Night staff in mid-size hotels carry towels, water and snacks to rooms one order at a time, and the desk stands empty meanwhile. They need a delivery robot. Staff load it and enter a room; it takes the lift, calls the guest, opens by itself and returns to charge.

It works indoors on carpet and stone, among guests and children. Goods travel locked in, and two orders must stay apart. It must notice people, stairs and a touch, have an emergency stop to ISO 13850, and let staff push it away when its battery is flat.

The maker assembles indoor service robots. It has no press line, and its assemblers use hand tools.

| Need | Target or limit |
|---|---|
| Volume | 3,000 a year |
| Works cost | at most 3,500 euros |
| Payload | 15 kg, of which 5 kg on an upper level |
| Largest carton, upper level cleared | 230 wide, 260 deep, 320 mm high |
| Height of goods above floor | 400 to 950 mm |
| Outside size | 600 wide, 620 long, 1,100 mm high |
| Turning on the spot | within a 700 mm circle |
| Empty mass | at most 60 kg |
| Speed | 1 m/s, stopping within 0.4 m |
| Ramp | 7 degrees, held without power |
| Lift sill | 10 mm step |
| Running time | 9 hours |
| Push at the top, any direction | 100 N without tipping |
| Force on a trapped finger | at most 75 N |
| Pull on the locked compartment | 300 N |
| Push on the front near the floor | 200 N |
| Foot on the lower edge, mid-side | 300 N |
| Spilled drink kept inside | 0.5 litre |
| Existing dock | two contacts at the rear, one above the other, 125 and 153 mm above floor; 29 V, 5 A, for a 24 V robot |

**Design reasoning**

**What the corridor and the lift ask**

I plan for 50 kg empty and 65 kg loaded. On 7 degrees that asks 65 × 9.81 × sin 7° = 78 N, or 6.4 N m at a wheel of 82.5 mm radius.

1. **Goods above, weight below.** The compartment's floor is 475 mm up, where a guest reaches it. Battery and wheel drive lie under it on a 6.35 mm steel bottom plate, itself about 8.6 kg of low ballast. Most of the electronics stand on the deck between.

2. **Driven wheels in the middle, a caster before and behind.** The bumper's corners then sweep a radius of 293 mm, a 586 mm circle. With the axle 160 mm further back, the front would sweep 274 + 160 = 434 mm, and the robot could not turn in 700 mm.

3. **Hub servo wheels with brakes inside.** A geared motor and brake in line with each wheel would have to fit into the 78 mm between battery and suspension arm; a hub motor needs room there only for its nut and lead. Each hub gives 5 N m rated and 12 peak, against 3.2 N m for the ramp plus rolling drag. The spring-applied brakes hold 2 × 5 = 10 N m against 6.4.

**Keeping the wheels on the floor**

4. **A sprung axle.** At the foot of the ramp a rigid chassis would hang on its casters, with the wheels 185 × tan 7° × 225/410 = 12.5 mm in the air. The axle drops 13.5 mm and rises 10. Each spring presses with 80 N at 225 mm from the pivot, hence 109 N at the wheel, 165 mm from it. With the axle's own weight that is about 145 N a wheel, so the ramp needs a friction of 78/290 = 0.27.

5. **One welded axle, not two separate arms.** The casters stand on the centre line, so only the wheels hold the robot upright. Separate arms would resist leaning with 2 × 2.8 N/mm × 190² = 202 N m/rad, while the weight leans it with 490 N × 0.276 m = 135. A push of 67 × 10/190/0.94 = 4 N at the top would lay it on its stops. A 25.4 mm cross tube joins both arms. The pivots lie ahead of the wheels and above the floor, so pulling presses the wheels down.

6. **Two anti-tip casters under the rear corners,** 2.5 mm off the floor. The axle's pivot brackets occupy the same places in front. That costs stability toward the front corners.

**Opening for a guest**

7. **One side-hinged door.** It is about 465 mm high outside; sliding upward it would reach over 1,300 mm. Two gooseneck arms on one steel strip carry it round the jamb to 100 degrees, clear of the opening.

8. **A door drive that gives way.** The foam gasket needs 1,460 mm × 4.5 mm × 1.5 kPa = 10 N at 161 mm, or 1.6 N m. The gearmotor gives 2 N m, 3 at peak. It is limited to 0.9 N m until a sensor sees the door shut, then to 2.4. A clutch slips at 3 N m, and a pressure strip beside the hinge reopens the door. A sprung solenoid bolt locks it. Without power, a screwdriver through a plugged hole in the top cover frees it.

9. **A washable liner.** It is one ABS moulding with a step in each side for a removable aluminium shelf. Under 5 kg the 1.9 mm shelf sags about 1 mm. A sill at the mouth, 25 mm high, makes a tub of 1.7 litres.

**Touching people and furniture**

10. **A floating bumper.** A rubber ring on two carrier halves slides 10 mm fore and aft in four acetal guides. Four springs of 4 N centre it, so it moves at 16 N; pressure strips feel the flanks. The bottom plate runs outside each wheel as a 22 mm wide bridge and takes a foot's load: 300 × 181/8 over 123 mm³, at its narrower ends, is 55 MPa.

11. **Seeing first.** Stopping at rated torque takes 1²/(2 × 121/65) = 0.27 m, far more than the bumper's stroke. So a laser scanner looks through a slot at the waist, helped by two depth cameras, ultrasonic sensors and pod sensors. Three drop sensors look down at 40 degrees. Ramps are marked on the computer's map, and the robot slows to 0.5 m/s before it drives down one. The inertial sensor only backs this up: it feels a ramp when the robot is already on it, and slowing from 1 m/s there takes up to 0.75 × 0.76 = 0.57 m.

**Skin, frame and supply**

12. **Moulded shells, cut sheet inside.** At 3,000 a year, moulds pay for 3 mm ABS shells with bosses and lap joints; formed sheet would need these added by hand. The sheet metal is laser-cut and mostly bent, which needs no dies of its own and serves the cost aim. The upper plates are aluminium, to save weight high up.

13. **Energy.** A 24 V, 32 Ah pack gives 768 × 0.9/70 W = 9.9 hours to shutdown at 10 % charge. New jobs end at 15 %, which leaves 38 Wh, or half an hour, for the last one and the way home. The pack is 198 mm long and fills the room between wheel drive and rear caster screws. Two contacts on the back meet the dock and feed the pack through diodes, so they are dead from inside.

14. **Stop and release.** Two channels of the stop button hold a safety relay, which cuts door and latch at once and the wheel drive after a delay. A guarded button feeds the brakes from the charging port, so a robot shut down at 10 % charge rolls.

15. **Leads.** Two trunks climb the flanks through slit grommets in notched holes, so leads go in with their plugs on. Wheel leads leave through the axles with a slack loop and end in 13 mm plugs that pass the axle nuts.

**Making**

- ABS mouldings: shells, door, liner, sill, pods, top cover, bumper carrier. Draft on walls, ribs and bosses; most sprues stand where a later hole takes them away or out of sight.
- Polycarbonate mouldings: windows, panel and light lenses, in recesses.
- Moulded acetal guides; pressed EPDM bumper; die-cut foam.
- Laser-cut sheet, mostly bent: plates, brackets, tray, strap, hinge and arms. Arms, hinge and striker are S355.
- Turned: pins, door shaft, hub, pivot tubes, spring cups and seats, charging contacts.
- Sawn: hexagon pillars and posts, both tapped, and the axle's cross tube.
- Coiled springs; own circuit boards.
- Bought: hub motors, casters, battery, drive, computer, sensors, screen, door motor, clutch, latch.

**Assembly**

1. Bolt pillars, casters and pivot brackets to the bottom plate; pin the welded axle; fit wheels and springs.
2. Fit bumper, battery and wheel drive.
3. Add the middle deck, built aside with electronics and scanner.
4. Add cargo floor, posts, top plate, hinge and door drive.
5. Fit front body shell and door; slide the liner in from behind; close the rear.
6. Fit top cover and screen, then both base shells.

For service, each base shell draws off after six screws. With the rear one off, the battery leaves to the rear once strap and rear shell bracket are unscrewed.

**Check against the brief**

- Volume: met by the chosen processes.
- Cost: not costed; to be priced before release. Metal parts without dies of their own, one mould for both carrier halves and bought wheel units serve it.
- Payload: shelf met by calculation; the loaded liner to be tested.
- Carton: met; 255 mm wide at the narrowest, 293 deep behind the sill, 340 high over the sill's raised ends.
- Goods height: met, 475 to 854 mm.
- Two orders: parted by the shelf, but one door opens both. The buyer must say whether that will do; if not, each level needs its own door and lock.
- Size: met, 528 × 548 × 991 mm. Turning: met, 586 mm.
- Mass: met on the estimate of 50 kg; with the ballast against tipping it comes to the full 60 kg, with nothing to spare, to be weighed.
- Speed: met on the level, 695 deg/s at the wheel. Stopping: 0.27 m on the level plus reaction, to be tested. It asks a friction of 121/(290 − 121 × 58/165) = 0.49, as braking unloads the wheels; for wet stone the springs must press harder. Down the ramp rated torque would need 65/(2 × 43) = 0.76 m from 1 m/s, so the robot slows to 0.5 m/s before the ramp and needs 0.5² × 0.76 = 0.19 m plus reaction on it, to be tested too.
- Ramp: met for torque and holding. At the crest the axle meets its upper stop, the anti-tip casters touch and a caster lifts briefly, so the axle's rise must grow to 12.5 mm.
- Sill: to be tested. From rest it asks a friction of about 0.6, which wet stone may not give; a larger front caster would ask less.
- Running time: not shown. A new pack gives 768 × 0.85/70 = 9.3 hours until new jobs end, but misses 9 once it has lost 4 %. A 30 Ah pack with jobs ending at 25 % charge would give only 7.7 hours. The mean draw may be 72 W at most, so the 70 W must be measured on the ballasted robot, and a larger pack found.
- Tipping: missed. Toward a front corner, 490 × 138/940 = 72 N tips the empty robot; toward rear and sides about 94 to 105 N. A child hanging on the open door can tip it too. The front corners need anti-tip rollers on fixed axles, outside the pivot brackets, where a swivelling caster has no room, and low ballast must bring the robot up to the 60 kg allowed. At 56 kg it would stand 94 × 56/50 = 105 N if it were stiff. But toward front and rear it leans until its drooping wheels lift, which moves its weight about 276 × 13.5/185 = 20 mm outward and leaves 490 × (185 − 20)/940 × 56/50 = 96 N. At 60 kg that becomes 103 N at best, and 98 N at the top's rear edge, 991 mm up, so the casters must stand further apart and a push test must be made. Rollers and ballast must also hold a child at the door's edge, and ramp, sill and stopping have to be reckoned anew at 75 kg loaded.
- Finger: 0.9 N m at about 15 mm is 60 N; to be tested. If the current limit fails, the clutch passes 200 N, so that limit must be fail-safe.
- Locked door: striker met for a pull at the free edge, at its height. It puts 300 × 324/286 = 340 N on the striker, and 340 × 13/17.7 = 250 MPa at its screw hole. That is a little over the 235 at which S235 yields, so the striker is of S355, like the hinge. Its inserts, with 340 × 40/27 = 504 N, the bought bolt and a pull at the lower corner are to be tested; if the door twists open, it needs a second bolt.
- Front push: guides met, with 4 MPa of acetal's 60 or so in bearing if only two posts share it; the carrier's lugs to be tested. At travel speed the bumper is no substitute for the sensors.
- Foot on the side: bridge met, 55 of 235 MPa; the bumper above it to be tested.
- Spill: met standing level, 1.7 litres, and on the ramp with the door downhill. A sill of 13 mm would hold only about 0.15 litre there; one of 25 mm holds 0.15 × (25/13)² = 0.55 litre. Hard braking can still spill it: at rated torque the sill keeps only 0.55 × tan 8°/tan 11.7° = 0.37 litre, so it must be 30 mm high; how gently the robot must brake has to be tested.
- Dock: met, contacts at 125 and 153 mm.
- Emergency stop, noticing people and stairs, taking the lift, calling the guest, and pushing a dead robot: to be tested. ISO 13850 asks performance level c, to be worked out for the single contactor. The drop beams reach 380 mm ahead of the caster, which leaves 0.11 s of reaction. If the pack has cut itself off, the brakes need a release by hand.

The front rollers, the ballast and the other changes called for above are not in the model that follows, and it must not be released without them.

design.py (build123d, millimetres) builds the pieces and their assembly, and ends with product, the parts list, where each made piece names the folder of its shop programs. Its other words: bodies: what moves as one, the first standing still; joins: how the copies of a body hold; joints: a tree, each at 0 in the pose drawn; after: joints that move first; stops: copies that meet at the end of a range; rolls: how it runs on the floor; springs: their two ends; cables: drawn only; order: each copy with the way it comes from, and how far; show: about six seconds of the product at work; along: threaded on before the wire is fixed; window: a spring in windows of both bodies; carries: the load of its use; yearly: how many are made in a year; spec: the ratings, loads, sizes and flows of such a product; drives: what moves each axis; tools: tool points with their payload. Part 1 of 4:

FILE: design.py
"""Hotel delivery robot: a two-wheel base with a closed cargo body and one powered door. The door faces -y."""

import functools
import math
from bisect import bisect
from itertools import accumulate

from build123d import *


CUT, KEEP = Mode.SUBTRACT, Mode.INTERSECT
ON = (Align.CENTER, Align.CENTER, Align.MIN)
UNDER = (Align.CENTER, Align.CENTER, Align.MAX)
FRONT, REAR = -1, 1
BOTH = (-1, 1)

# Mouldings
WALL, LENS, TAPE = 3, 2, 0.15
SINK = LENS + TAPE  # depth of the recesses for lenses and panels
COVE, ROOT_R = WALL / 2, WALL / 4  # inside corners between walls, and at the roots of bosses
SHUT_OFF = 3.5  # lean of the faces where cavity and core slide shut on each other
GATE_FLAT = 0.4  # a lens's gated edge stands back so far, as room for the vestige
LEAN = 0.02  # draft of the shells at their seam
SEAM = 0.5  # half the gap between a front and a rear shell
# The shells' lap joint, at its root and its end: y, and how far its outer and inner faces lie under the skin.
TONGUE, REBATE = [(SEAM, 1.6, 2.9), (-5, 1.85, 2.8)], [(0, 1.3, 3.6), (-6.5, 1.55, 3.4)]
BASE_LAP, BODY_LAP, LAP_X = [(107, 390)], [(400, 677), (715, 927)], {"base": 213, "body": 150}  # heights between which it runs, and how far inward
FLANK_Y, FLANK_Z = 14, {"base": 190, "body": 661}  # a screw on each side of each seam
EDGE_GAP = 0.3  # round a lens in its recess
BOSS_D, PILOT_D = 6.5, 2.3  # for ST2.9 screws
WELL_BOSS_D, WELL_D = 14, 9  # for M4 button heads
INSERT_BOSS_D, INSERT_D, INSERT_HOLE, INSERT_L = 10.5, 5.6, 5.7, 8  # for M4 heat-set inserts, drawn without the 6.3 knurl that melts in
SPRUE_D, SPRUE_Z = 5.5, {"base front": 235, "body rear": 625}  # a drilled hole takes the sprue away
LEAD_HOLE = 10  # passes a lead with its JST XH-2 or PH-3 plug on, 9 across corners

# Skin rows: height, half width, half depth, fullness (2 is an ellipse). Depths
BASE_ROWS = [(95, 247, 257, 2.7), (235, 239, 247, 2.5), (380, 229, 236, 2.3)]
BODY_ROWS = [(380, 225, 230, 2.1), (445, 215, 222, 2.22), (510, 202, 213, 2.6), (575, 193, 205, 3.1), (640, 189, 201, 3.5),
             (705, 188, 200, 3.6), (770, 190, 201, 3.5), (835, 193, 203, 3.25), (900, 196, 205, 3.05), (965, 199, 207, 2.9)]
BASE_BOTTOM, BASE_TOP, SHOULDER_R = 102, 376, 8
BASE_EDGE_SLOPE = 0.6  # draft of the base's lower edge
EDGE_RELIEF, EDGE_RELIEF_RUN = 1.5, 4.5  # chamfer inside that edge: its width at the seam, and the angle at which it runs out
BODY_BOTTOM, BODY_EDGE_R = 387, 7
SLOT_SLOPE = 2  # deck and body floor open toward front and rear by this angle
NECK_A, NECK_B, NECK_N, NECK_GAP = 205, {FRONT: 95, REAR: 205}, 2.3, 1.5
NECK_TOP = BODY_BOTTOM - 1  # the collar ends under the body's floor, so that a base shell draws straight off
RIM_Z, RIM_SLOPE = 937, 5.5
# Top cover rows: as above, then the slope
TOP_ROWS = [(937.5, 198, 206, 3, RIM_SLOPE), (946, 192, 200, 3, 6.5), (955, 176, 184, 3.3, 8.6), (962, 148, 158, 3.8, 10.5)]
TOP_Z, TOP_SLOPE = TOP_ROWS[-1][0], TOP_ROWS[-1][4]
GLASS, LCD = (262, 226), (232, 146, 9)  # 10.1 inch touchscreen
TOP_WELLS = [(s * 80, t * 92) for s in BOTH for t in BOTH]
LIP, LIP_T, LIP_H, LIP_GAP_W = (194.3, 202.4, 2.97), 1.5, 5.5, 140  # the cover's lip inside the rim; it runs out toward the camera
RELEASE_AT = (100, -130)  # a plugged hole over the latch's release

# Door and light band
JAMB_Y, DOOR_GAP = -150, 2.5
DOOR_BOTTOM, DOOR_TOP, DOOR_BEVEL = 437, 898, 5  # at the jamb; sill and lintel open outward by the bevel
VISOR_TOP_W, VISOR_W, VISOR_Z, VISOR_ARCH = 124, 110, 893, 3
BAND_Z, BAND_H, BAND_END_X = 696, 28, 159
OVAL, OVAL_RIM = (86, 42), 5
OVAL_GATE_Z = BAND_Z - OVAL[1] / 2 + GATE_FLAT
BAND_GATE_Z = OVAL_GATE_Z - OVAL_RIM
MOUTH_W, MOUTH_BOTTOM, MOUTH_TOP = 280, 474.5, 854
NOTCH_W, NOTCH_Z = 44, (453.5, 880)  # for the hinge
SILL_H, LINTEL_H, NOSE_Z, NOSE_H = 22, 4, 685, 20  # the jamb covers the liner's rim, and keeps the shelf in
GUARD_X, GUARD_W, GUARD_Z, GUARD_LEAD_Z = -156, 13, (440, 895), 484  # pressure strip on the jamb, where the door closes on it beside the hinge
GLOW_W, GLOW_T, GLOW_FLOOR, GLOW_BACK = 8, 1.6, 3.95, 6.2  # LED strip behind the band, and how deep its channel's floor and back lie
DOOR_BOSS_X, DOOR_BOSS_Z = 114, (495, 610, 735, 835)
DOOR_RIB_Z = (445, 888.3)
INNER_Y, INNER_T, INNER_W = -153, 2.5, 304  # the door's inner panel
INNER_RIB, INNER_RIB_OFF = (264, 1.7, 18), 7.5  # a rib above and below each row of bosses

# Front of the base
PANEL_W, PANEL_BOTTOM, PANEL_BACK_Y = 156, 113, -168
KEY_HOLE_D = 3.5  # a hexagon key reaches the shell's screws through the panel
STRIP_EDGE = [(101, 116), (105, 205), (121, 276)]  # outer edge of a light strip, bottom to top
STRIP_GATE_Z = STRIP_EDGE[-1][1] - GATE_FLAT
VENT_X, VENT_Z, VENT_PITCH, VENT_H, VENT_SLOPE = 95, 370, 14, 6, 15
VENTS = [(121, 148), (VENT_X, 149), (VENT_X, 148), (VENT_X, 145), (VENT_X, 139), (VENT_X, 131), (VENT_X, 116)]  # ends of each slot, from the top
SONAR_Z, SONAR_HORN, SONAR_EARS = 275, (43, 19), 60
LIDAR_Y, LIDAR_HOOD_D, SCAN_Z = -198, 44, 382
SLOT_W, SLOT_RIB = LIDAR_HOOD_D + 14, 2  # the scanner's window in the deck, and the rib under each of its edges
COVER_W, COVER_SCREWS = 52, [(s * 18, 303) for s in BOTH]  # closes the deck behind the scanner
CAMERA, CAMERA_EARS = (68, 16, 18), 82
CAMERA_AT = {"top": (-192, 908), "base": (-236, 200)}  # y of the ears, z
SONAR_AT = {FRONT: (-230.5, SONAR_Z), REAR: (226, 320)}  # y of the ears, z
LED_L, LED_W, LED_PITCH, PCB_T = 136, 14, 124, 1.6
BASE_LED = (90, -222, 196)
DROP_WINDOWS = {FRONT: ([(s * 63.5, 296) for s in BOTH], 20, 28), REAR: ([(-55, 295)], 20, 30)}  # places, width, height; each clears its sensor's 18 degree beam

# Back of the robot
FAN, FAN_T, FAN_PITCH, FAN_Y, FAN_Z = 80, 15, 71.5, 234, 205  # standard 80 mm fan
CONTACT_Z, CONTACT_Y, CONTACT_D = (125, 153), 250, 18
CONTACT_NECK, CONTACT_HOLE, CONTACT_STEM = 7, 7.2, 17
SWITCH_AT, STOP_AT, PANEL_HOLE = (85, 218, 325), (0, 200, 918), 22.3  # IEC 60947-5-1 22 mm devices
BRAKE_BUTTON_AT = (52, 197, STOP_AT[2])
SOCKET_X, SOCKET_HOLE = 52, 8.2  # a 5.5 x 2.1 socket for a hand charger, beside the main switch

# Side pods: height off the body, half width, half length, fullness, shift upward
POD_ROWS = [(0, 48, 65, 3.4, 1), (12, 44, 58, 3.2, -5), (24, 41.5, 52, 3, -9), (36, 38.5, 44.5, 2.9, -14), (46, 33, 33, 2.7, -20)]
POD_X, POD_Z, POD_TILT, POD_WALL, POD_LENS = 194.6, 856, 2.65, 3, 1.6
POD_WINDOW = [(12, -19), (30, -19), (30, -44), (36, -44), (36, 19), (31, 24), (12, 24)]  # off the body, upward
POD_APERTURE = [(15, -16.5), (33, -16.5), (33, 18), (30, 21), (15, 21)]  # the rest of the window's recess is a ledge for its tape
POD_GATE_Z = POD_WINDOW[0][0] + GATE_FLAT
POD_INSERTS = {1: 0.95, -37: 0.8}  # height, and how far the insert stands out to bear on the shell
POD_BOSSES = [(s * 15, v) for s in BOTH for v in POD_INSERTS]
POD_GRIP = WALL + 0.2
POD_CABLE, POD_SENSOR = (15, -18, LEAD_HOLE), (44, 24, 26)

# Bumper: height and how far it stands out of the base's lowest row
BUMPER_ROWS = [(66, 9), (72, 14.5), (84, 17), (95, 14.5), (101, 9)]
CARRIER_OUT, CARRIER_IN, CARRIER_BOTTOM, CARRIER_GAP = 5, -14, 70, 3.6
EDGE_L, EDGE_W, EDGE_T, EDGE_Z = 280, 14, 1.2, 83  # pressure strips behind the rubber on both flanks
SPLICE_X, SPLICE_W, SPLICE_L, SPLICE_SCREW_X, SPLICE_SCREW_Y = 235, 16, 80, 237.5, (12, 30)  # joins the carrier's halves on each flank

# Frame
T_PLATE, T_ARM, T_DECK, T_THIN = 6.35, 4.76, 3.04, 1.9
CASTER_Y, CASTER_H, CASTER_D, CASTER_W, CASTER_TRAIL, CASTER_PITCH, CASTER_T = 205, 85, 65, 30, 20, 45, 3
ANTI_TIP_X, ANTI_TIP_Y, ANTI_TIP_D = 161, 155, 60  # a caster under each rear corner; its smaller wheel runs 2.5 above the floor
PLATE, PLATE_R, BRIDGE_X = (484, 480), 185, 220  # the bottom plate follows the bumper's skirt, and passes outside each wheel as a bridge
PLATE_EDGE = 0.5  # chamfer on the underside, where hands lift the robot
PILLAR_L, PILLAR_AF, POST_L, POST_W, SPACER_L = 184, 14.287, 398, 20, 60
PLATE_TOP = CASTER_H + T_PLATE
DECK_Z = PLATE_TOP + PILLAR_L
DECK_TOP = DECK_Z + T_DECK
FLOOR_Z = DECK_TOP + PILLAR_L
FLOOR_TOP = FLOOR_Z + T_DECK
ROOF_Z = FLOOR_TOP + POST_L
ROOF_TOP = ROOF_Z + T_DECK
BASE_TAB_X, BASE_TAB_Y, BASE_TAB_Z = 50, 222, (135, 258)
FLANK_TAB_IN, FLANK_TAB_W, FLANK_LEAN = 3.55, 44, 3.5  # the middle deck's side tabs: how far under the screws' heads, width, lean
FLANK_SKIN = {"base": 241.5, "body": 188.15}  # where the flank screws' heads bear
CLINCH_HOLE, FLANK_STUD_D = 5.4, 7.1  # for M4 clinch nuts and standoffs
BODY_TAB_X, BODY_TAB_Y, BODY_TAB_Z = 75, {FRONT: JAMB_Y + WALL, REAR: 186}, (447, 882)
HINGE = (-161, -113)
STRIP_X, STRIP_W = -DOOR_BOSS_X, 24
NECK_R, NECK_W, NECK_END, DOOR_OPEN = 47, 14, 55, 100  # gooseneck: inner radius, width, angle of its spoke; the door's swing
FINGER_L, FINGER_W = 41, 8  # on the upper arm, for the sensor of the open door
UPPER_ARM_Z, LOWER_ARM_Z = ROOF_TOP + 1, FLOOR_Z - 1.5 - T_ARM
STRIKER_X, STRIKER_Z, STRIKER_H, LATCH_Y = 125, 879, 16, -122
STRIKER_SCREWS, STRIKER_FOOT_Y = [(STRIKER_X - x, STRIKER_Z) for x in (13, 40)], INNER_Y - INNER_T - T_DECK

# Bumper guides
BUMPER_TRAVEL = 10
GUIDE_X, GUIDE_Y, GUIDE_H, GUIDE_GAP, GUIDE_POST_X, GUIDE_POST_D = 105, 185, 5.8, 3.4, 13, 8
BUMPER_SPRING_L, BUMPER_SPRING_D, BUMPER_SPRING_WIRE = 40, 8, 0.6
CARRIER_MID = PLATE_TOP + GUIDE_H + GUIDE_GAP / 2
FLAG_X, FLAG_Y, FLAG_L, FLAG_TRIP = 142, 168, 16, 4  # each flag leaves its beam only when its own end of the bumper is pushed

# Drive and suspension
WHEEL_X, WHEEL_D, WHEEL_W = 190, 165, 45
AXLE_Z, AXLE_D, AXLE_AF = WHEEL_D / 2, 16, 14
ARM_X = 163  # outer face of an arm
PIVOT_Y, PIVOT_Z, PIN_D, BUSH_D, TUBE_D, TUBE_L = -165, 58, 10, 12, 19.05, 41  # low and ahead of the wheels, so that pulling presses them down
TUBE_EDGE, TUBE_SPIGOT, TUBE_PROUD, PIN_PLAY = 0.3, 17, 2, 0.03
PIVOT_X = ARM_X + TUBE_PROUD - TUBE_L / 2
EAR_GAP = TUBE_L + 2.6
PIVOT_SCREWS = (-20, 20)  # from the pivot, along y
CROSS_Y, CROSS_Z, CROSS_D, CROSS_WALL = -65, 62, 25.4, 2  # the tube that makes one axle of both arms, and so holds the robot upright
SPRING_X, SPRING_Y, SPRING_Z, SPRING_L, SPRING_D, SPRING_WIRE = 130, 60, 128, 70, 30, 2.3
PAD_W, PAD_END = 44, 19
CUP_D, CUP_SPIGOT, CUP_BORE, CUP_L, CUP_T = 31, 24.5, 8.5, 8, 3
SEAT_T, SEAT_L, SEAT_PILOT, SEAT_BORE = 2, 5, 24, 20
DROOP_D, DROOP_L, BUMP_X, BUMP_D, BUMP_L = 40, 10, 135, 20, 4
BUMP, DROOP = 3.6, 4.7  # 10 mm up and 13.5 mm down at the wheels; the foot of a 7 degree ramp asks 12.5
BRAKE_D, BRAKE_BORE, BRAKE_L = 83.5, 47, 17
WHEEL_PLUG_D, WHEEL_PLUG_L, WHEEL_PLUG_X, WHEEL_PLUG_Y = 13, 50, 135, -103  # in line in each motor's lead, and slim enough to pass the axle nut's 14.4 bore
P_CLIP_T, P_CLIP_W, P_CLIP_REACH = 0.8, 12, 13

# Layout of the decks
BEND_R = {T_THIN: 2, T_DECK: 4, T_ARM: 7}
TAP_DEPTH = 16
CHASSIS_PILLARS = [(s * 180, t * 122) for s in BOTH for t in BOTH] + [(s * x, y) for x, y in ((80, -138), (100, 134)) for s in BOTH]  # the battery leaves between the last two
NECK_PILLARS = [(s * 110, y) for s in BOTH for y in (-25, 120)]
POST_X, POST_PITCH = 163, 124
POSTS = [(s * POST_X, t * POST_PITCH / 2) for s in BOTH for t in BOTH]
BATTERY, BATTERY_Y, STRAP_W, FOAM_T = (160, 198, 144), 74, 50, 4
STRAP_SCREWS = [(s * 95, BATTERY_Y + t * 15) for s in BOTH for t in BOTH]
LIDAR_Z, LIDAR_BODY, LIDAR_PITCH = 318, (50, 50, 42), (40, 28)
RISER_Y, RISER_W = -170.5, 60
RISER_SCREWS = [(s * 20, RISER_Y + 19) for s in BOTH]
DROP_AT = [(-52, -195, -15), (52, -195, 15), (-55, 195, 180)]  # x, y, turn
DROP_DIP, DROP_H, DROP_L, DROP_FOOT, DROP_SEAT, DROP_W = 40, 28, 33, 22, 20, 36  # the beams dip 40 degrees and meet the floor 380 mm beyond the casters
DROP_BODY, DROP_PITCH, DROP_SCREWS = (16, 20, 16), 26, [(s * 9, 14) for s in BOTH]
SWITCH_SPAN, SWITCH_SCREWS = (40, 102), [(46, 192), (64, 192)]
BOARD, BOARD_EDGE, STANDOFF_L = {"controller": (150, 76), "power": (140, 76)}, 5, 12
BOARD_AT = {"controller": (0, -48, 0), "power": (162, 42, 90)}  # x, y, turn
LED_PLUG = (6, -4.4)
# A plug for each lead
CONTROLLER_PLUGS = {
    **{name: (-60 + 10 * k, -32) for k, name in enumerate(("strip l", "edge l", "bump f", "drop l", "sonar f", "drop b", "sonar b", "bump b", "drop r", "edge r", "strip r", "fan", "can"))},
    "door motor": (-55, 32), "latch": (-40, 32),
    **{name: (-30 + 10 * k, 32) for k, name in enumerate(("open", "pod l", "shut", "pod r", "band d", "band lf", "band lb", "band rf", "band rb", "edge d"))},
    "supply": (-68, -14), "gauge": (69, -18), "link": (69, -5), "computer": (69, 9)}
POWER_PLUGS = {"battery": (23, -18), "drive": (-53, -18), "dock": (32, 16), "socket": (32, 1), "charge": (-4, 16), "controller": (-62, 3), "relay": (-62, 19),
               "computer": (-47, 31), "screen": (-35, 31), "scanner": (-24, 31), "link": (5, 32),
               "release": (48.25, 24), "brakes": (65.5, -3), "coil l": (54, -21), "coil r": (54, -31)}
GROMMET_D, GROMMET_SLIT, TRUNK_NOTCH = 22, 0.6, 6
DECK_GROMMETS = [(s * 96, -102) for s in BOTH] + [(s * 74, 152) for s in BOTH]
TRUNK_GROMMETS = [(s * 158, 18) for s in BOTH]
MOTOR_Z, MOTOR_D, MOTOR_L, MOTOR_PITCH, MOTOR_LEG_Y = 822, 22, 100, 17, -98
MOTOR_SCREWS = [(HINGE[0] + s * 6, MOTOR_LEG_Y + 18) for s in BOTH]
CLUTCH_Z, CLUTCH_D, CLUTCH_L = 828, 20, 30
SHAFT_D, SHAFT_FLAT, SHAFT_Z, SHAFT_L = 8, 2.5, 843, 42
HUB_D, HUB_L, HUB_SPIGOT, HUB_SPIGOT_L, HUB_SCREW_Z = 19.05, 13, 12, 4.5, 7
HINGE_BUSH_D = 10
STOP_REACH, SLEEVE_D = 22, 11.5  # the door's stops: how far out they meet the spokes, and their rubber sleeves
BOLT_TRAVEL, PADDLE_H = 8, 20
BRACE_W, BRACE_X = 50, 14
LINER_BACK, LINER_DRAFT, LEDGE_Z, LEDGE_W, LINER_BOSS_Z, LINER_DOME_Z = 165, 1, 681, 7, (520, 790), 665
LINER_FEET = {7: -90, 10: 82}  # height of a pair of rubber feet, and where the sloping floor is that high
RIM_W, RIM_SPAN, RIM_R = 294, (469.3, 860), 16  # the liner's flange; it passes between the posts, and between the screws of floor and top plate
SEAL_T, SEAL_GAP, SEAL_IN = 5, 3.5, 0.5  # foam on that flange: free, as fitted, and how far inside the flange's edge
LINER_SILL_L, LINER_SILL_T, APRON_W, APRON_L, CHEEK_H, BOND = 12, 2.5, 184, 8, 10, 0.1
GASKET_IN, GASKET_W, GASKET_T = 4, 4.5, 4.5
PLUG_D = 9  # holes in the liner's roof, under the top cover's screws

# Bought boxes: size, holes in their flange, screw size, and the places (x, y, turn) where they stand
UNITS = {
    "drive": ((126, 90, 31), [(s * 70, t * 30) for s in BOTH for t in BOTH], 4, [(0, -79, 0)]),
    "slot": ((8, 7, 15), [(0, t * 9) for t in BOTH], 3, [(s * (FLAG_X + 12), s * (FLAG_Y + FLAG_L / 2 - FLAG_TRIP), 90 - 90 * s) for s in BOTH]),
    "computer": ((130, 100, 45), [(s * 72, t * 35) for s in BOTH for t in BOTH], 3, [(0, 76, 0)]),
    "relay": ((23, 84, 70), [(0, t * 49) for t in BOTH], 3, [(-165, -45, 0)]),
    "contactor": ((32, 36, 44), [(s * 23, 0) for s in BOTH], 3, [(165, -65, 0)]),
    "imu": ((30, 24, 12), [(s * 20, 0) for s in BOTH], 3, [(0, -110, 0)]),
    "speaker": ((44, 26, 70), [(s * 27, 0) for s in BOTH], 3, [(s * 112, -165, s * 25) for s in BOTH]),
    "radio": ((70, 46, 16), [(s * 40, 0) for s in BOTH], 3, [(0, 70, 0)]),
    "latch": ((44, 24, 24), [(s * 15, 18) for s in BOTH], 4, [(STRIKER_X - 28, LATCH_Y, 0)]),
    "end": ((10, 12, 12), [(10, 0), (18, 0)], 3, [(STRIKER_X + 8.5, LATCH_Y + 14, 0), (-81.4, -126, -9.3)]),  # 2 mm from the striker, 1.5 from the open door's finger
}
FLANGE_T = 2
DRIVE_PORTS, COMPUTER_PORTS = (-48, -24, 0, 24, 48), (-45, -22, 0, 22, 45)


def tan(degrees):
    return math.tan(math.radians(degrees))


def half_outline(z, a, b, n, side, slope=0, shift=0, lean=LEAN):
    """Half of a superellipse from +x to -x, on the front or rear side, leaning in from its ends for draft."""
    turns = [k * math.pi / 800 for k in range(400)]
    fine = [Vector((a - lean * b * math.sin(t) ** (2 / n)) * math.cos(t) ** (2 / n), b * math.sin(t) ** (2 / n)) for t in turns] + [Vector(0, b)]
    run = [0, *accumulate((q - p).length for p, q in zip(fine, fine[1:]))]
    step = run[-1] / 7
    spots = [(bisect(run, k * step) - 1, k * step) for k in range(7)]
    quarter = [fine[i] + (fine[i + 1] - fine[i]) * ((s - run[i]) / (run[i + 1] - run[i])) for i, s in spots]
    flat = [*quarter, fine[-1], *(Vector(-p.X, p.Y) for p in quarter[::-1])]
    points = [Vector(p.X, side * p.Y + shift, z + side * p.Y * tan(slope)) for p in flat]
    ways = [Vector(-lean, side * w, side * w * tan(slope)).normalized() * step for w in (1, -1)]
    return Edge.make_spline(points, ways, parameters=list(range(15)), scale=False)


def half_skin(rows, inset, side):
    """The front or rear half of a skin, so far inside the outer face."""
    edges = [half_outline(z, a - inset, b - inset - SEAM, n, side, shift=side * SEAM) for z, a, b, n in rows]
    return Solid.make_loft([Wire([e, Edge.make_line(e @ 1, e @ 0)]) for e in edges])


def whole_skin(rows, lean=LEAN, ruled=False):
    """A closed skin through rows (z, a, b, n, slope, shift)."""
    return Solid.make_loft([Wire([half_outline(z, a, b, n, side, *rest, lean=lean) for side in BOTH]) for z, a, b, n, *rest in rows], ruled)


def slab(z, slope, up):
    """All that lies above (up = 1) or below a plane through (0, 0, z) that rises toward +y by slope."""
    return Pos(0, 0, z) * Rot(slope, 0, 0) * Solid.make_box(900, 900, 700, Plane((-450, -450, 0 if up > 0 else -700)))


def block(x0, x1, y0, y1, z0, z1):
    return Solid.make_box(abs(x1 - x0), abs(y1 - y0), abs(z1 - z0), Plane((min(x0, x1), min(y0, y1), min(z0, z1))))


def prism(shape, y0, y1, taper=0):
    """A sketch in x and z, drawn from y0 to y1; it narrows on the way by taper."""
    with BuildPart() as part:
        for face in shape.faces():
            face = Plane.XZ.offset(-y0) * face
            extrude(face if face.normal_at().Y * (y1 - y0) > 0 else -face, abs(y1 - y0), taper=taper)
    return part.part


def peg(x, z, y0, y1, d, draft=1):
    """A cone along y, d across at y0, that widens toward y1."""
    plane = Plane((x, y0, z), x_dir=(1, 0, 0), z_dir=(0, y1 - y0, 0))
    return Solid.make_cone(d / 2, d / 2 + abs(y1 - y0) * tan(draft), abs(y1 - y0), plane) if draft else Solid.make_cylinder(d / 2, abs(y1 - y0), plane)


def pilot(x, z, y0, y1, d):
    """A cored hole from the face at y0, which narrows toward its floor at y1."""
    return peg(x, z, y0 - math.copysign(0.2, y1 - y0), y1, d, -0.55)


def skin_y(rows, x, z):
    """How far before or behind the seam a skin lies at x and z."""
    low, high = next((p, q) for p, q in zip(rows, rows[1:]) if z <= q[0])
    _, a, b, n = (u + (v - u) * (z - low[0]) / (high[0] - low[0]) for u, v in zip(low, high))
    return b * (1 - (abs(x) / (a - LEAN * b)) ** n) ** (1 / n)


def patch(places, w, h, r=0):
    """Rectangles with round corners at these places."""
    with BuildSketch() as sketch:
        with Locations(*places):
            RectangleRounded(w, h, r) if r else Rectangle(w, h)
    return sketch.sketch


def oval(z, w, h):
    with BuildSketch() as sketch:
        with Locations((0, z)):
            Ellipse(w / 2, h / 2)
    return sketch.sketch


def layer(form, shape, y0, y1, inset):
    """What lies outside form(inset) within a prism: a recess, or the wall that backs it."""
    return prism(shape, y0, y1) - form(inset)


def folded(points, t):
    """The section of a bent sheet: t thick on the left of a line of points, with round bends."""
    line = [Vector(p) for p in points]
    lefts = [Vector(-(q - p).Y, (q - p).X).normalized() for p, q in zip(line, line[1:])]
    other = [p + (a + b) * (t / (1 + a.dot(b))) for p, a, b in zip(line, lefts[:1] + lefts, lefts + lefts[-1:])]
    with BuildSketch() as sketch:
        Polygon(*line, *other[::-1], align=None)
        for k in range(1, len(line) - 1):
            inner, outer = (other[k], line[k]) if lefts[k - 1].cross(lefts[k]).Z > 0 else (line[k], other[k])
            for corner, r in ((inner, BEND_R[t]), (outer, BEND_R[t] + t)):
                fillet(sketch.vertices().sort_by_distance(corner)[0], r)
    return sketch.sketch


def bent(points, t, along, start, end):
    """A bent strip from start to end along x (its section in y and z) or along y (its section in x and z)."""
    with BuildPart() as strip:
        extrude((Plane.YZ.offset(start) if along == "x" else Plane.XZ.offset(-start)) * folded(points, t), end - start, dir=(along == "x", along == "y", 0))
    return strip.part


def bores(places, d, z0, z1):
    """Upright holes at these places."""
    return [Solid.make_cylinder(d / 2, z1 - z0, Plane((x, y, z0))) for x, y in places]


def spun(profile):
    """A body of revolution about z from points (r, z)."""
    with BuildPart() as part:
        with BuildSketch(Plane.XZ):
            Polygon(*profile, align=None)
        revolve(axis=Axis.Z)
    return part.part


def ring(outer, inner, z0, z1):
    return spun([(inner / 2, z0), (outer / 2, z0), (outer / 2, z1), (inner / 2, z1)])


def facing(point, way, turn=0):
    """A place whose z points along way."""
    return Plane(point, x_dir=(0, 1, 0) if way[0] else (1, 0, 0), z_dir=way).location * Rot(0, 0, turn)


def standing(x, y, turn, z=0):
    return Pos(x, y, z) * Rot(0, 0, turn)


def unit_holes(name):
    """Where the screws of a bought box stand on its deck."""
    _, holes, _, places = UNITS[name]
    return [tuple((standing(*place) * Pos(*hole)).position)[:2] for place in places for hole in holes]


def board_holes(name, placed=True):
    place, (w, d) = standing(*BOARD_AT[name]) if placed else Location(), BOARD[name]
    return [tuple((place * Pos(s * (w / 2 - BOARD_EDGE), t * (d / 2 - BOARD_EDGE))).position)[:2] for s in BOTH for t in BOTH]


def lap(form, sections, x, spans):
    """The tongue or the rebate along both seams of a pair of shells, with draft all round.."""
    def seam(inset):
        return form(inset, REAR).faces().filter_by(Plane.XZ).sort_by(Axis.Y)[0]

    strips = []
    for low, high in spans:
        ends = []
        for k, (y, outer, inner) in enumerate(sections):
            draft = 0.25 * k
            strip = (seam(outer) - seam(inner)) & block(x + draft, 300, -1, 1, low + draft, high - draft)
            ends.append(Pos(0, y - SEAM, 0) * strip.faces()[0].outer_wire())
        strips.append(Solid.make_loft(ends, ruled=True))
    return strips + [strip.mirror(Plane.YZ) for strip in strips]


def flank_places(shell, depth=0, sides=BOTH):
    """Places on both flanks beside the seam, so far under the skin, looking outward."""
    lean = FLANK_LEAN * (shell == "base")
    return [Pos(s * FLANK_SKIN[shell], side * FLANK_Y, FLANK_Z[shell]) * Rot(0, s * (90 - lean), 0) * Pos(0, 0, -depth) for side in sides for s in BOTH]


def flank_holes(shell, side):
    """Drilled for the flank screws."""
    return [place * Solid.make_cylinder(2.25, 8, Plane.XY.offset(-6)) for place in flank_places(shell, 0, [side])]


# ---------------------------------------------------------------- base shells

@functools.cache
def base_form(inset, side=FRONT):
    """Half of the base with its deck and round shoulder."""
    with BuildPart() as form:
        add(half_skin(BASE_ROWS, inset, side))
        add(slab(BASE_TOP - inset, -side * SLOT_SLOPE, 1), mode=CUT)
        fillet(form.edges().filter_by(lambda e: e.center().Z > BASE_TOP - 20 and abs(e.center().Y) > 100), SHOULDER_R - inset)
    return form.part


def neck_form(inset, side, over=15):
    """The collar behind the scanner slot, drawn so far past its top."""
    rows = [(z, NECK_A, NECK_B[side], NECK_N) for z in (BASE_TOP - 25, NECK_TOP + over)]
    return half_skin(rows, inset, side)


def strip_shape(s, grow):
    """A light strip beside the base panel."""
    (x0, z0), middle, (x1, z1) = STRIP_EDGE
    with BuildSketch() as sketch:
        with BuildLine():
            arc = ThreePointArc((s * (x0 + grow), z0 - grow), (s * (middle[0] + grow), middle[1]), (s * (x1 + grow), z1 + grow))
            Polyline(arc @ 1, (s * (PANEL_W / 2 + EDGE_GAP - 3 * grow), z1 + grow), (s * (PANEL_W / 2 + EDGE_GAP - 3 * grow), z0 - grow), arc @ 0)
        make_face()
    return sketch.sketch


def panel_shape(grow, strips=False):
    with BuildSketch() as sketch:
        with Locations((0, PANEL_BOTTOM - grow)):
            Rectangle(PANEL_W + 2 * grow, 300, align=(Align.CENTER, Align.MIN))
        for s in BOTH if strips else ():
            add(strip_shape(s, grow))
    return sketch.sketch


def vent_shape():
    """Two groups of slots that rise toward the panel."""
    with BuildSketch() as sketch:
        for s in BOTH:
            for k, (start, end) in enumerate(VENTS):
                run, middle = end - start, (start + end) / 2
                with Locations((s * middle, VENT_Z - k * VENT_PITCH - (middle - VENT_X) * tan(VENT_SLOPE))):
                    SlotOverall(run / math.cos(math.radians(VENT_SLOPE)), VENT_H, rotation=-s * VENT_SLOPE)
    return sketch.sketch


def base_wells(side):
    """Seats that screws and fittings reach from outside: x, z, inner face y, outer floor y, boss, recess and cored hole diameters."""
    y = side * BASE_TAB_Y
    wells = [(s * BASE_TAB_X, z, y, y + side * WALL, WELL_BOSS_D, WELL_D, 4.5) for s in BOTH for z in BASE_TAB_Z]
    if side == REAR:
        wells += [(0, z, CONTACT_Y - WALL, CONTACT_Y, CONTACT_D + 6, CONTACT_D + 1, d) for z, d in zip(CONTACT_Z, (CONTACT_HOLE, 0))]
        x, y, z = SWITCH_AT  # switch and socket stay on the deck, and only look through the shell
        wells += [(u, z, y + 0.5, y + 0.5 + WALL, d + 9, d + 3, d) for u, d in ((x, 30), (SOCKET_X, 13))]
    return wells


def base_bosses(side):
    """Bosses for ST2.9 screws: x, z, y of the face, depth of the pilot."""
    y, z = SONAR_AT[side]
    bosses = [(s * SONAR_EARS / 2, z, y) for s in BOTH]
    if side == REAR:
        bosses += [(s * FAN_PITCH / 2, FAN_Z + t * FAN_PITCH / 2, FAN_Y) for s in BOTH for t in BOTH]
    else:
        bosses += [(s * CAMERA_EARS / 2, CAMERA_AT["base"][1], CAMERA_AT["base"][0]) for s in BOTH]
        bosses += [(s * BASE_LED[0], BASE_LED[2] + t * LED_PITCH / 2, BASE_LED[1]) for s in BOTH for t in BOTH]
    return [(x, z, y, round(skin_y(BASE_ROWS, x, z) - abs(y) - 2.3 - SINK * (side == FRONT), 1)) for x, z, y in bosses]


def boss_solids(wells, bosses, side):
    return [peg(x, z, y, side * 270, d) for x, z, y, _, d, *_ in wells] + [peg(x, z, y, side * 270, BOSS_D, 0.6) for x, z, y, _ in bosses]


def boss_roots(room, bosses):
    """The edges where bosses (x, z, diameter) meet the inside of the skin."""
    def round_boss(edge):
        return any(all(abs(math.hypot((edge @ t).X - x, (edge @ t).Z - z) - d / 2) < 0.6 for t in (0, 0.3, 0.6)) for x, z, d in bosses)

    return room.edges().filter_by(GeomType.BSPLINE).filter_by(round_boss)


def recess(x, z, floor, side, d):
    """The hollow of a well; those of the buttons have room for a round corner."""
    with BuildPart() as hollow:
        add(peg(x, z, floor, side * 275, d))
        if z == STOP_AT[2]:
            fillet(hollow.edges().filter_by(GeomType.CIRCLE).sort_by(SortBy.RADIUS)[0], COVE)
    return hollow.part


def hole_solids(wells, bosses, side):
    holes = [recess(x, z, floor, side, d) for x, z, _, floor, _, d, _ in wells]
    holes += [peg(x, z, y - side, floor + side, d, 0) for x, z, y, floor, *_, d in wells if d]
    return holes + [pilot(x, z, y, y + side * depth, PILOT_D + 0.1) for x, z, y, depth in bosses]


def base_lap(side):
    return lap(base_form, REBATE if side == FRONT else TONGUE, LAP_X["base"] + side * 0.3, [(low + side * 0.3, high) for low, high in BASE_LAP])


def collared(inset, side, over):
    """Half of the base with its collar, blended into the deck."""
    with BuildPart() as form:
        add([base_form(inset, side), neck_form(inset, side, over)])
        foot = Vector(0, side * (NECK_B[side] - inset), BASE_TOP - inset - NECK_B[side] * tan(SLOT_SLOPE))
        fillet(form.edges().sort_by_distance(foot)[0], COVE + inset)
    return form.part


def edge_reliefs(side):
    """Cutters for a chamfer inside the lower edge, so that the shut-off along it leans at the seam too.."""
    x = (base_form(WALL, side) - slab(BASE_BOTTOM, 0, -1)).bounding_box().max.X + EDGE_RELIEF
    with BuildPart() as cutters:
        for s in BOTH:
            with BuildSketch(Plane.XZ):
                Polygon(*[(s * (x + u), BASE_BOTTOM + v) for u, v in ((1, -1), (-3, 3), (-3, -1))[::s]], align=None)
            extrude(amount=45, dir=(-s * tan(EDGE_RELIEF_RUN), side, tan(BASE_EDGE_SLOPE)))
    return cutters.solids()


def base_shell(side):
    with BuildPart() as room:
        add(collared(WALL, side, 20))
        if side == FRONT:
            add(layer(base_form, panel_shape(WALL, True), -280, PANEL_BACK_Y + WALL, WALL + SINK), mode=CUT)
            add(slot_ribs(SLOT_RIB), mode=CUT)
        add(boss_solids(base_wells(side), base_bosses(side), side), mode=CUT)
        fillet(boss_roots(room, [(x, z, d) for x, z, _, _, d, *_ in base_wells(side)]), ROOT_R)
    with BuildPart() as shell:
        add(collared(0, side, 15))
        add(slab(NECK_TOP, side * SLOT_SLOPE, 1), mode=CUT)
        add(slab(BASE_BOTTOM, side * BASE_EDGE_SLOPE, -1), mode=CUT)
        add(room.part, mode=CUT)
        add(edge_reliefs(side), mode=CUT)
        for hole in hole_solids(base_wells(side), base_bosses(side), side):
            add(hole, mode=CUT)
        add(prism(oval(SONAR_AT[side][1], *(v + 1 for v in SONAR_HORN)), side * 220, side * 270), mode=CUT)
        add(prism(patch(*DROP_WINDOWS[side], 3), side * 225, side * 270), mode=CUT)
        add(base_lap(side), mode=CUT if side == FRONT else Mode.ADD)
    return shell.part


def scanner_window(grow=0):
    """It runs back through deck and collar, so that the shell draws off past the scanner.."""
    return prism(patch([(0, BASE_TOP)], SLOT_W + 2 * grow, 50, 4), -270, 10 - NECK_B[FRONT], 0.55)


def slot_ribs(t):
    """A pad under the deck, of which the scanner's window leaves two ribs so thick. They deepen toward the front.."""
    return scanner_window(t) - slab(BASE_TOP - SLOT_RIB, SHUT_OFF, -1) - neck_form(WALL - 0.5, FRONT, 20)


def base_front_moulding():
    with BuildPart() as shell:
        add(base_shell(FRONT))
        add(layer(base_form, panel_shape(EDGE_GAP, True), -280, PANEL_BACK_Y + EDGE_GAP, SINK), mode=CUT)
        add(prism(vent_shape(), -260, -170), mode=CUT)
        # Windows for the LED boards, the lower camera and the scanner
        add(prism(patch([(s * BASE_LED[0], BASE_LED[2]) for s in BOTH], 13, LED_PITCH - 16, 4), -270, -215), mode=CUT)
        add(prism(patch([(0, CAMERA_AT["base"][1])], CAMERA[0] + 2, CAMERA[1] + 2, 3), -270, -225), mode=CUT)
        add(scanner_window(), mode=CUT)
    return shell.part


def make_base_front():
    with BuildPart() as shell:
        add(base_front_moulding())
        add([peg(0, SPRUE_Z["base front"], -230, -260, SPRUE_D, 0), *flank_holes("base", FRONT)], mode=CUT)
    return shell.part


def base_rear_moulding():
    with BuildPart() as shell:
        add(base_shell(REAR))
        # Fan grille
        for k in range(-4, 5):
            add(prism(patch([(0, FAN_Z + 8 * k)], 2 * math.sqrt(38 ** 2 - (8 * k) ** 2), 4, 1.5), 236, 270), mode=CUT)
    return shell.part


def make_base_rear():
    with BuildPart() as shell:
        add(base_rear_moulding())
        add([peg(0, CONTACT_Z[1], CONTACT_Y - 5, CONTACT_Y + 2, CONTACT_HOLE, 0), *flank_holes("base", REAR)], mode=CUT)
    return shell.part


def scanner_notch():
    """The panel's notch round the scanner; it widens toward the back."""
    r = LIDAR_HOOD_D / 2 + 1
    with BuildPart() as notch:
        with BuildSketch(Plane((0, LIDAR_Y, BASE_TOP - 20))):
            with BuildLine():
                arc = CenterArc((0, 0), r, 180 + SHUT_OFF, 180 - 2 * SHUT_OFF)
                Polyline(arc @ 1, arc @ 1 + (arc % 1) * 80, arc @ 0 - (arc % 0) * 80, arc @ 0)
            make_face()
        extrude(amount=30)
    return notch.part


def make_base_panel():
    """Dark to the eye, and clear to the infrared of the camera and the drop sensors behind it."""
    with BuildPart() as panel:
        add(base_form(0))
        add(prism(panel_shape(0), -280, PANEL_BACK_Y), mode=KEEP)
        add(base_form(LENS), mode=CUT)
        add(prism(oval(SONAR_Z, *(v + 1 for v in SONAR_HORN)), -220, -270), mode=CUT)
        add(scanner_notch(), mode=CUT)
        add([peg(s * BASE_TAB_X, z, -220, -270, KEY_HOLE_D, 0) for s in BOTH for z in BASE_TAB_Z], mode=CUT)
    return panel.part


def light_strip(s):
    with BuildPart() as lens:
        add(base_form(0))
        add(prism(strip_shape(s, 0), -280, -200), mode=KEEP)
        add(base_form(LENS), mode=CUT)
        add(slab(STRIP_GATE_Z, 0, 1), mode=CUT)
    return lens.part


def make_light_strip_left():
    return light_strip(-1)


def make_light_strip_right():
    return light_strip(1)


# ---------------------------------------------------------------- body shells and door

@functools.cache
def body_skin(inset, side=FRONT):
    return half_skin(BODY_ROWS, inset, side)


@functools.cache
def body_form(inset, side=FRONT):
    """Half of the body with its floor, open past the rim."""
    with BuildPart() as form:
        add(body_skin(inset, side))
        add(slab(BODY_BOTTOM + inset, side * SLOT_SLOPE, -1), mode=CUT)
        fillet(form.edges().filter_by(lambda e: e.center().Z < BODY_BOTTOM + 20 and abs(e.center().Y) > 100), BODY_EDGE_R - inset)
    return form.part


def visor_shape(grow):
    """The camera window over the door, with its arched lower edge."""
    x0, x1, z0, z1 = VISOR_W / 2 + grow, VISOR_TOP_W / 2 + grow, VISOR_Z - grow, RIM_Z - 10
    with BuildSketch() as sketch:
        with BuildLine():
            arc = ThreePointArc((-x0, z0), (0, z0 + VISOR_ARCH), (x0, z0))
            Polyline(arc @ 1, (x1, z1), (-x1, z1), arc @ 0)
        make_face()
    return sketch.sketch


def doorway(grow, back):
    """The room that the door takes in the body, from y = back outward, less the tongue that carries the camera window."""
    flare = (270 + back) * tan(DOOR_BEVEL)
    with BuildPart() as way:
        with BuildSketch(Plane.YZ) as section:
            Polygon((back, DOOR_BOTTOM - grow), (back, DOOR_TOP + grow), (-270, DOOR_TOP + grow + flare), (-270, DOOR_BOTTOM - grow - flare), align=None)
            if grow > 0:  # the back of the jamb's wall
                fillet(section.vertices().group_by(Axis.X)[-1], COVE + grow)
        extrude(amount=260, both=True)
        add(prism(visor_shape(1 - grow), JAMB_Y + 10, -230, 1), mode=CUT)
        if grow == 0:
            fillet(way.faces().sort_by(Axis.Y)[-1].edges().filter_by(Axis.Z, reverse=True), COVE)
        if grow == WALL:  # inside the tongue
            fillet(way.edges().filter_by(lambda e: abs(e.center().X) < VISOR_W / 2 and abs((e % 0.5).Y) > 0.9).sort_by(Axis.Z)[:2], COVE + 0.5)
    return way.part


def side_band(grow, side, height=BAND_H, end_x=BAND_END_X):
    """Where the light band runs along both flanks; it widens toward its ends, for draft."""
    shape = patch([(s * (end_x - grow + 50), BAND_Z) for s in BOTH], 100, height + 2 * grow + 2)
    return prism(shape, side * 200, -side * 2, 0.55)


def lead_notch(side):
    """Lets the leads of the flanks' LED strips through the wall.."""
    return prism(patch([(s * 186, BAND_Z) for s in BOTH], 24, 6), -side, side * 6, SHUT_OFF)


def body_lap(side):
    return lap(body_skin, REBATE if side == FRONT else TONGUE, LAP_X["body"], [(low + side * 0.3, high - side * 0.3) for low, high in BODY_LAP])


def body_wells():
    y = BODY_TAB_Y[REAR]
    wells = [(s * BODY_TAB_X, z, y, y + WALL, WELL_BOSS_D, WELL_D, 4.5) for s in BOTH for z in BODY_TAB_Z]
    wells += [(0, SPRUE_Z["body rear"], y + T_DECK, y + T_DECK + WALL, WELL_BOSS_D + 3, WELL_D + 3, 0)]
    return wells + [(x, z, floor - WALL, floor, d + 2 * WALL, d, PANEL_HOLE) for (x, floor, z), d in ((STOP_AT, 44), (BRAKE_BUTTON_AT, 33))]


def camera_bosses():
    return [(s * CAMERA_EARS / 2, CAMERA_AT["top"][1], CAMERA_AT["top"][0], 8) for s in BOTH]


def pod_place(s):
    """The right (s = 1) or left pod: its z points away from the body, its y upward."""
    return Pos(s * POD_X, 0, POD_Z) * Rot(0, s * POD_TILT, 0) * Plane((0, 0, 0), x_dir=(0, s, 0), z_dir=(s, 0, 0)).location


def pod_holes():
    """Drilled through the flanks of the front shell: place on the pod's base, diameter."""
    spots = [(x, v, 4.5) for x, v in POD_BOSSES if x > 0] + [POD_CABLE]
    return [(pod_place(s) * Pos(-s * x, v, 0), d) for s in BOTH for x, v, d in spots]


def body_shell(side):
    with BuildPart() as room:
        add(body_form(WALL, side))
        if side == FRONT:
            add(doorway(WALL, JAMB_Y + WALL), mode=CUT)
            fillet(room.faces().filter_by(Face.inner_wires)[0].inner_wires()[0].edges(), COVE)
        add(side_band(WALL, side) - body_skin(WALL + SINK, side), mode=CUT)
        add(side_band(2.2, side, GLOW_W + 2.5, BAND_END_X + 2) - body_skin(GLOW_BACK, side), mode=CUT)
        if side == FRONT:
            add(layer(body_skin, visor_shape(WALL), -230, -180, WALL + SINK), mode=CUT)
            fillet(room.edges().sort_by_distance((0, -skin_y(BODY_ROWS, 0, VISOR_Z), VISOR_Z))[0], COVE)
        add(boss_solids(*((body_wells(), []) if side == REAR else ([], camera_bosses())), side), mode=CUT)
        if side == REAR:
            fillet(boss_roots(room, [(x, z, d) for x, z, _, _, d, *_ in body_wells()]), COVE)
    with BuildPart() as shell:
        add(body_form(0, side))
        add(slab(RIM_Z, RIM_SLOPE, 1), mode=CUT)
        if side == FRONT:
            add(doorway(0, JAMB_Y), mode=CUT)
        add(room.part, mode=CUT)
        add(neck_form(-NECK_GAP, side), mode=CUT)
        add(side_band(EDGE_GAP, side) - body_skin(SINK, side), mode=CUT)
        add(side_band(0, side, GLOW_W + 2.5, BAND_END_X + 2) - body_skin(GLOW_FLOOR, side), mode=CUT)
        add(lead_notch(side), mode=CUT)
        add(body_lap(side), mode=CUT if side == FRONT else Mode.ADD)
    return shell.part


def mouth_shape(grow, catches=False):
    """The cargo opening in the jamb, with a notch above and below for the hinge arms. Its catches are sill, lintel, and two noses before the shelf."""
    span = (MOUTH_BOTTOM + SILL_H * catches, MOUTH_TOP - LINTEL_H * catches)
    with BuildSketch() as sketch:
        for x, w, (low, high) in ((0, MOUTH_W, span), ((NOTCH_W - MOUTH_W) / 2, NOTCH_W, NOTCH_Z)):
            with Locations((x, (low + high) / 2)):
                Rectangle(w + 2 * grow, high - low + 2 * grow)
        fillet(sketch.vertices(), 4)
        if catches:
            add(patch([(s * MOUTH_W / 2, NOSE_Z) for s in BOTH], 2 * LEDGE_W, NOSE_H, 3), mode=CUT)
    return sketch.sketch


def body_front_moulding():
    with BuildPart() as shell:
        add(body_shell(FRONT))
        add(layer(body_skin, visor_shape(1 + EDGE_GAP), -230, -180, SINK), mode=CUT)
        add(prism(patch([(0, CAMERA_AT["top"][1])], CAMERA[0] - 4, CAMERA[1] - 5, 3), -230, -190), mode=CUT)
        add(hole_solids([], camera_bosses(), FRONT), mode=CUT)
        # Cargo opening, striker slot, and holes for screws and the pressure strip's lead in the jamb
        add(peg(GUARD_X, GUARD_LEAD_Z, JAMB_Y - 1, JAMB_Y + WALL + 1, LEAD_HOLE, 0), mode=CUT)
        add(prism(mouth_shape(0, True), JAMB_Y - 1, JAMB_Y + WALL + 1), mode=CUT)
        add(prism(patch([(STRIKER_X, STRIKER_Z)], 14, STRIKER_H + 3, 2), JAMB_Y - 1, JAMB_Y + WALL + 1), mode=CUT)
        add([peg(s * BODY_TAB_X, z, JAMB_Y - 1, JAMB_Y + WALL + 1, 4.5, 0) for s in BOTH for z in BODY_TAB_Z], mode=CUT)
    return shell.part


def make_body_front():
    with BuildPart() as shell:
        add(body_front_moulding())
        for place, d in pod_holes():
            with Locations(place):
                Cylinder(d / 2, 20, mode=CUT)
        add(flank_holes("body", FRONT), mode=CUT)
    return shell.part


def body_rear_moulding():
    with BuildPart() as shell:
        add(body_shell(REAR))
        for hole in hole_solids(body_wells(), [], REAR):
            add(hole, mode=CUT)
    return shell.part


def make_body_rear():
    with BuildPart() as shell:
        add(body_rear_moulding())
        add([peg(0, SPRUE_Z["body rear"], BODY_TAB_Y[REAR], BODY_TAB_Y[REAR] + 8, SPRUE_D, 0), *flank_holes("body", REAR)], mode=CUT)
    return shell.part


def door_band_shape(grow):
    """The light band across the door, which swells round the oval."""
    with BuildSketch() as sketch:
        with Locations((0, BAND_Z)):
            Rectangle(400, BAND_H + 2 * grow)
        add(oval(BAND_Z, *(v + 2 * (OVAL_RIM + grow) for v in OVAL)))
    return sketch.sketch


DOOR_POSTS = [(s * DOOR_BOSS_X, z) for s in BOTH for z in DOOR_BOSS_Z]

def door_moulding():
    back, seat = JAMB_Y - DOOR_GAP, INNER_Y - INNER_T
    bosses = [(x, z, seat) for x, z in DOOR_POSTS] + [(x, z, STRIKER_FOOT_Y) for x, z in STRIKER_SCREWS]
    with BuildPart() as room:
        add(body_skin(WALL))
        add(prism(patch([(0, z) for z in DOOR_RIB_Z], 400, WALL), -220, seat, 0.55), mode=CUT)
        fillet(room.edges().filter_by(lambda e: e.center().Y < seat - 10 and DOOR_BOTTOM < e.center().Z < DOOR_TOP), COVE)
        add(layer(body_skin, door_band_shape(WALL), -230, -140, WALL + SINK), mode=CUT)
        add(layer(body_skin, patch([(0, BAND_Z)], 400, GLOW_W + 5.4), -230, -140, GLOW_BACK), mode=CUT)
        add([peg(x, z, y, -230, INSERT_BOSS_D, 0.6) for x, z, y in bosses], mode=CUT)
        fillet(boss_roots(room, [(x, z, INSERT_BOSS_D) for x, z in DOOR_POSTS]), ROOT_R)
    with BuildPart() as door:
        add(body_skin(0))
        add(doorway(-DOOR_GAP, back), mode=KEEP)
        add(room.part, mode=CUT)
        add(layer(body_skin, door_band_shape(EDGE_GAP), -230, -140, SINK), mode=CUT)
        add(layer(body_skin, patch([(0, BAND_Z)], 2 * BAND_END_X - 10, GLOW_W + 1), -230, -140, GLOW_FLOOR), mode=CUT)  # channel for the LED strip
        add([pilot(x, z, y, round(WALL + 0.5 - skin_y(BODY_ROWS, x, z), 1), INSERT_HOLE) for x, z, y in bosses], mode=CUT)
    return door.part


def make_door_skin():
    with BuildPart() as door:
        add(door_moulding())
        add(peg(0, BAND_Z, -185, -210, LEAD_HOLE, 0), mode=CUT)
    return door.part


def make_door_panel():
    """Closes the door's back and meets the gasket."""
    face, rim = INNER_Y - INNER_T, DOOR_GAP + WALL + 0.7
    with BuildSketch() as outline:
        with Locations((0, (DOOR_BOTTOM + DOOR_TOP) / 2)):
            RectangleRounded(INNER_W, DOOR_TOP - DOOR_BOTTOM - 2 * rim, 4)
            with Locations((0, (DOOR_TOP - DOOR_BOTTOM) / 2)):
                RectangleRounded(VISOR_TOP_W + 4, 2 * (DOOR_TOP - VISOR_Z + rim), 2, mode=CUT)
        with Locations((STRIKER_X - BEND_R[T_DECK] / 2, STRIKER_Z)):
            RectangleRounded(T_DECK + BEND_R[T_DECK] + 2, STRIKER_H + 1, 0.8, mode=CUT)
        add(patch([(s * INNER_W / 2, BAND_Z) for s in BOTH], 5, GLOW_W + 10, 1), mode=CUT)
        with Locations(*DOOR_POSTS, *STRIKER_SCREWS):
            Circle(2.25, mode=CUT)
        with Locations((STRIP_X, UPPER_ARM_Z + T_ARM + 3)):
            Circle(LEAD_HOLE / 2, mode=CUT)
    with BuildPart() as panel:
        add(prism(outline.sketch, INNER_Y, face))
        add(prism(patch([(0, z + s * INNER_RIB_OFF) for z in DOOR_BOSS_Z for s in BOTH], *INNER_RIB[:2]), face, face - INNER_RIB[2], 0.6))
    return panel.part


def make_door_gasket():
    """A dust strip of open-cell foam, 1.5 kPa, which the motor presses by a third with 1.6 N m.."""
    with BuildPart() as gasket:
        add(prism(mouth_shape(GASKET_IN + GASKET_W), JAMB_Y, JAMB_Y - GASKET_T))
        add(prism(mouth_shape(GASKET_IN), JAMB_Y, JAMB_Y - GASKET_T), mode=CUT)
    return gasket.part


def make_door_guard():
    """A bought membrane switch on the jamb: a finger in the gap beside the hinge presses it, and the door opens again.."""
    low, high = GUARD_Z
    return prism(patch([(GUARD_X, (low + high) / 2)], GUARD_W, high - low, 2), JAMB_Y, JAMB_Y - EDGE_T)


def make_door_band():
    with BuildPart() as lens:
        add(body_skin(0))
        add(prism(door_band_shape(0), -230, JAMB_Y - DOOR_GAP), mode=KEEP)
        add(body_skin(LENS), mode=CUT)
        add(prism(oval(BAND_Z, *(v + 2 * EDGE_GAP for v in OVAL)), -230, -180), mode=CUT)
        add(slab(BAND_GATE_Z, 0, -1), mode=CUT)
    return lens.part


def make_door_oval():
    with BuildPart() as badge:
        add(body_skin(0))
        add(prism(oval(BAND_Z, *OVAL), -230, -180), mode=KEEP)
        add(body_skin(LENS), mode=CUT)
        add(slab(OVAL_GATE_Z, 0, -1), mode=CUT)
    return badge.part


def make_camera_window():
    with BuildPart() as window:
        add(body_skin(0))
        add(prism(visor_shape(0), -230, -180), mode=KEEP)
        add(slab(RIM_Z, RIM_SLOPE, 1), mode=CUT)
        add(body_skin(LENS), mode=CUT)
    return window.part


def flank_skin(inset):
    return whole_skin([(z, a - inset, b - inset, n) for z, a, b, n in BODY_ROWS])


def band_lens(side):
    """On the right flank of the front or rear shell; turned about z it fits the left flank of the other."""
    near, far = sorted((side * SEAM, -side * JAMB_Y))
    with BuildPart() as lens:
        with BuildSketch(Plane.YZ.offset(BAND_END_X + 1)):
            Polygon(*[(y, BAND_Z + s * (BAND_H / 2 - 1 + abs(y) * tan(0.55))) for y, s in ((near, -1), (far, -1), (far, 1), (near, 1))], align=None)
        extrude(amount=60)
        add(flank_skin(0), mode=KEEP)
        add(flank_skin(LENS), mode=CUT)
    return lens.part


def make_side_band_a():
    return band_lens(FRONT)


def make_side_band_b():
    return band_lens(REAR)


def glow_strip(*window):
    """A bought LED strip, stuck into its channel behind the band.."""
    with BuildPart() as strip:
        add(body_skin(GLOW_FLOOR - GLOW_T - 0.1))
        add(block(*window, BAND_Z - GLOW_W / 2, BAND_Z + GLOW_W / 2), mode=KEEP)
        add(body_skin(GLOW_FLOOR - 0.1), mode=CUT)
    return strip.part


def make_door_glow():
    return glow_strip(6 - BAND_END_X, BAND_END_X - 6, -230, JAMB_Y - DOOR_GAP - 1)


def make_side_glow():
    return glow_strip(BAND_END_X + 5, 230, -2, JAMB_Y)


# ---------------------------------------------------------------- top cover and pods

def top_form(inset):
    rows = [(z - inset * drop, a - inset * squeeze, b - inset * squeeze, n, slope) for (z, a, b, n, slope), drop, squeeze in zip(TOP_ROWS, (0.3, 0.6, 0.9, 1), (0.95, 0.8, 0.4, 0.2))]
    return whole_skin(rows)


def top_pocket(size, r, depth):
    """A pocket in the cover's sloping face, with upright walls."""
    with BuildPart() as pocket:
        with BuildSketch(Plane.XY.offset(TOP_Z + 40)):
            RectangleRounded(size[0] + 1.4, size[1] * math.cos(math.radians(TOP_SLOPE)) + 1.4, r)
        extrude(amount=-80, taper=1)
        add(slab(TOP_Z - depth, TOP_SLOPE, -1), mode=CUT)
    return pocket.part


def lip_form(inset, draft, top):
    """A skin that follows the rim, from the lip's edge to so far above the rim."""
    (a, b, n), z = LIP, TOP_ROWS[0][0]
    return whole_skin([(z + h, a - inset + h * tan(draft), b - inset + h * tan(draft), n, RIM_SLOPE, 0.5) for h in (-LIP_H - inset, top)], ruled=True)


def top_moulding():
    seat = ROOF_TOP + SPACER_L
    with BuildPart() as wells:
        with Locations(*[(x, y, seat) for x, y in TOP_WELLS]):
            Cone(WELL_BOSS_D / 2, WELL_BOSS_D / 2 + 70 * tan(1), 70, align=ON)
        add(slab(TOP_Z - SINK - 1, TOP_SLOPE, 1), mode=CUT)
    with BuildPart() as room:
        add(top_form(WALL))
        add(top_pocket([v + 7 for v in GLASS], 27, WALL + SINK), mode=CUT)
        add(lip_form(LIP_T, -1, 70), mode=KEEP)
    with BuildPart() as lip:
        add(lip_form(0, 1, 1))
        add(lip_form(LIP_T, -1, 70), mode=CUT)
        add(block(-LIP_GAP_W / 2, LIP_GAP_W / 2, -250, 0, 900, 1000), mode=CUT)
        add(slab(TOP_ROWS[0][0] - TOP_ROWS[0][2] * tan(RIM_SLOPE), 0, -1), mode=CUT)
    with BuildPart() as cover:
        add(top_form(0))
        add(room.part, mode=CUT)
        add(lip.part)
        add(wells.part)
        # Seat of the touchscreen, with the spacers' screws under its glass
        add(top_pocket([v + 2 for v in GLASS], 25, SINK), mode=CUT)
        add(top_pocket([v + 6 for v in LCD], 4, 12), mode=CUT)
        with Locations(*[(x, y, seat + WALL) for x, y in TOP_WELLS]):
            Cone(WELL_D / 2, WELL_D / 2 + 70 * tan(1), 70, align=ON, mode=CUT)
            Cylinder(2.25, 10, mode=CUT)
    return cover.part


RELEASE = Pos(*RELEASE_AT, TOP_Z + RELEASE_AT[1] * tan(TOP_SLOPE)) * Rot(TOP_SLOPE + 180, 0, 0)


def make_top_cover():
    with BuildPart() as cover:
        add(top_moulding())
        with Locations(RELEASE):
            Cylinder(PLUG_D / 2, 4 * WALL, mode=CUT)
    return cover.part
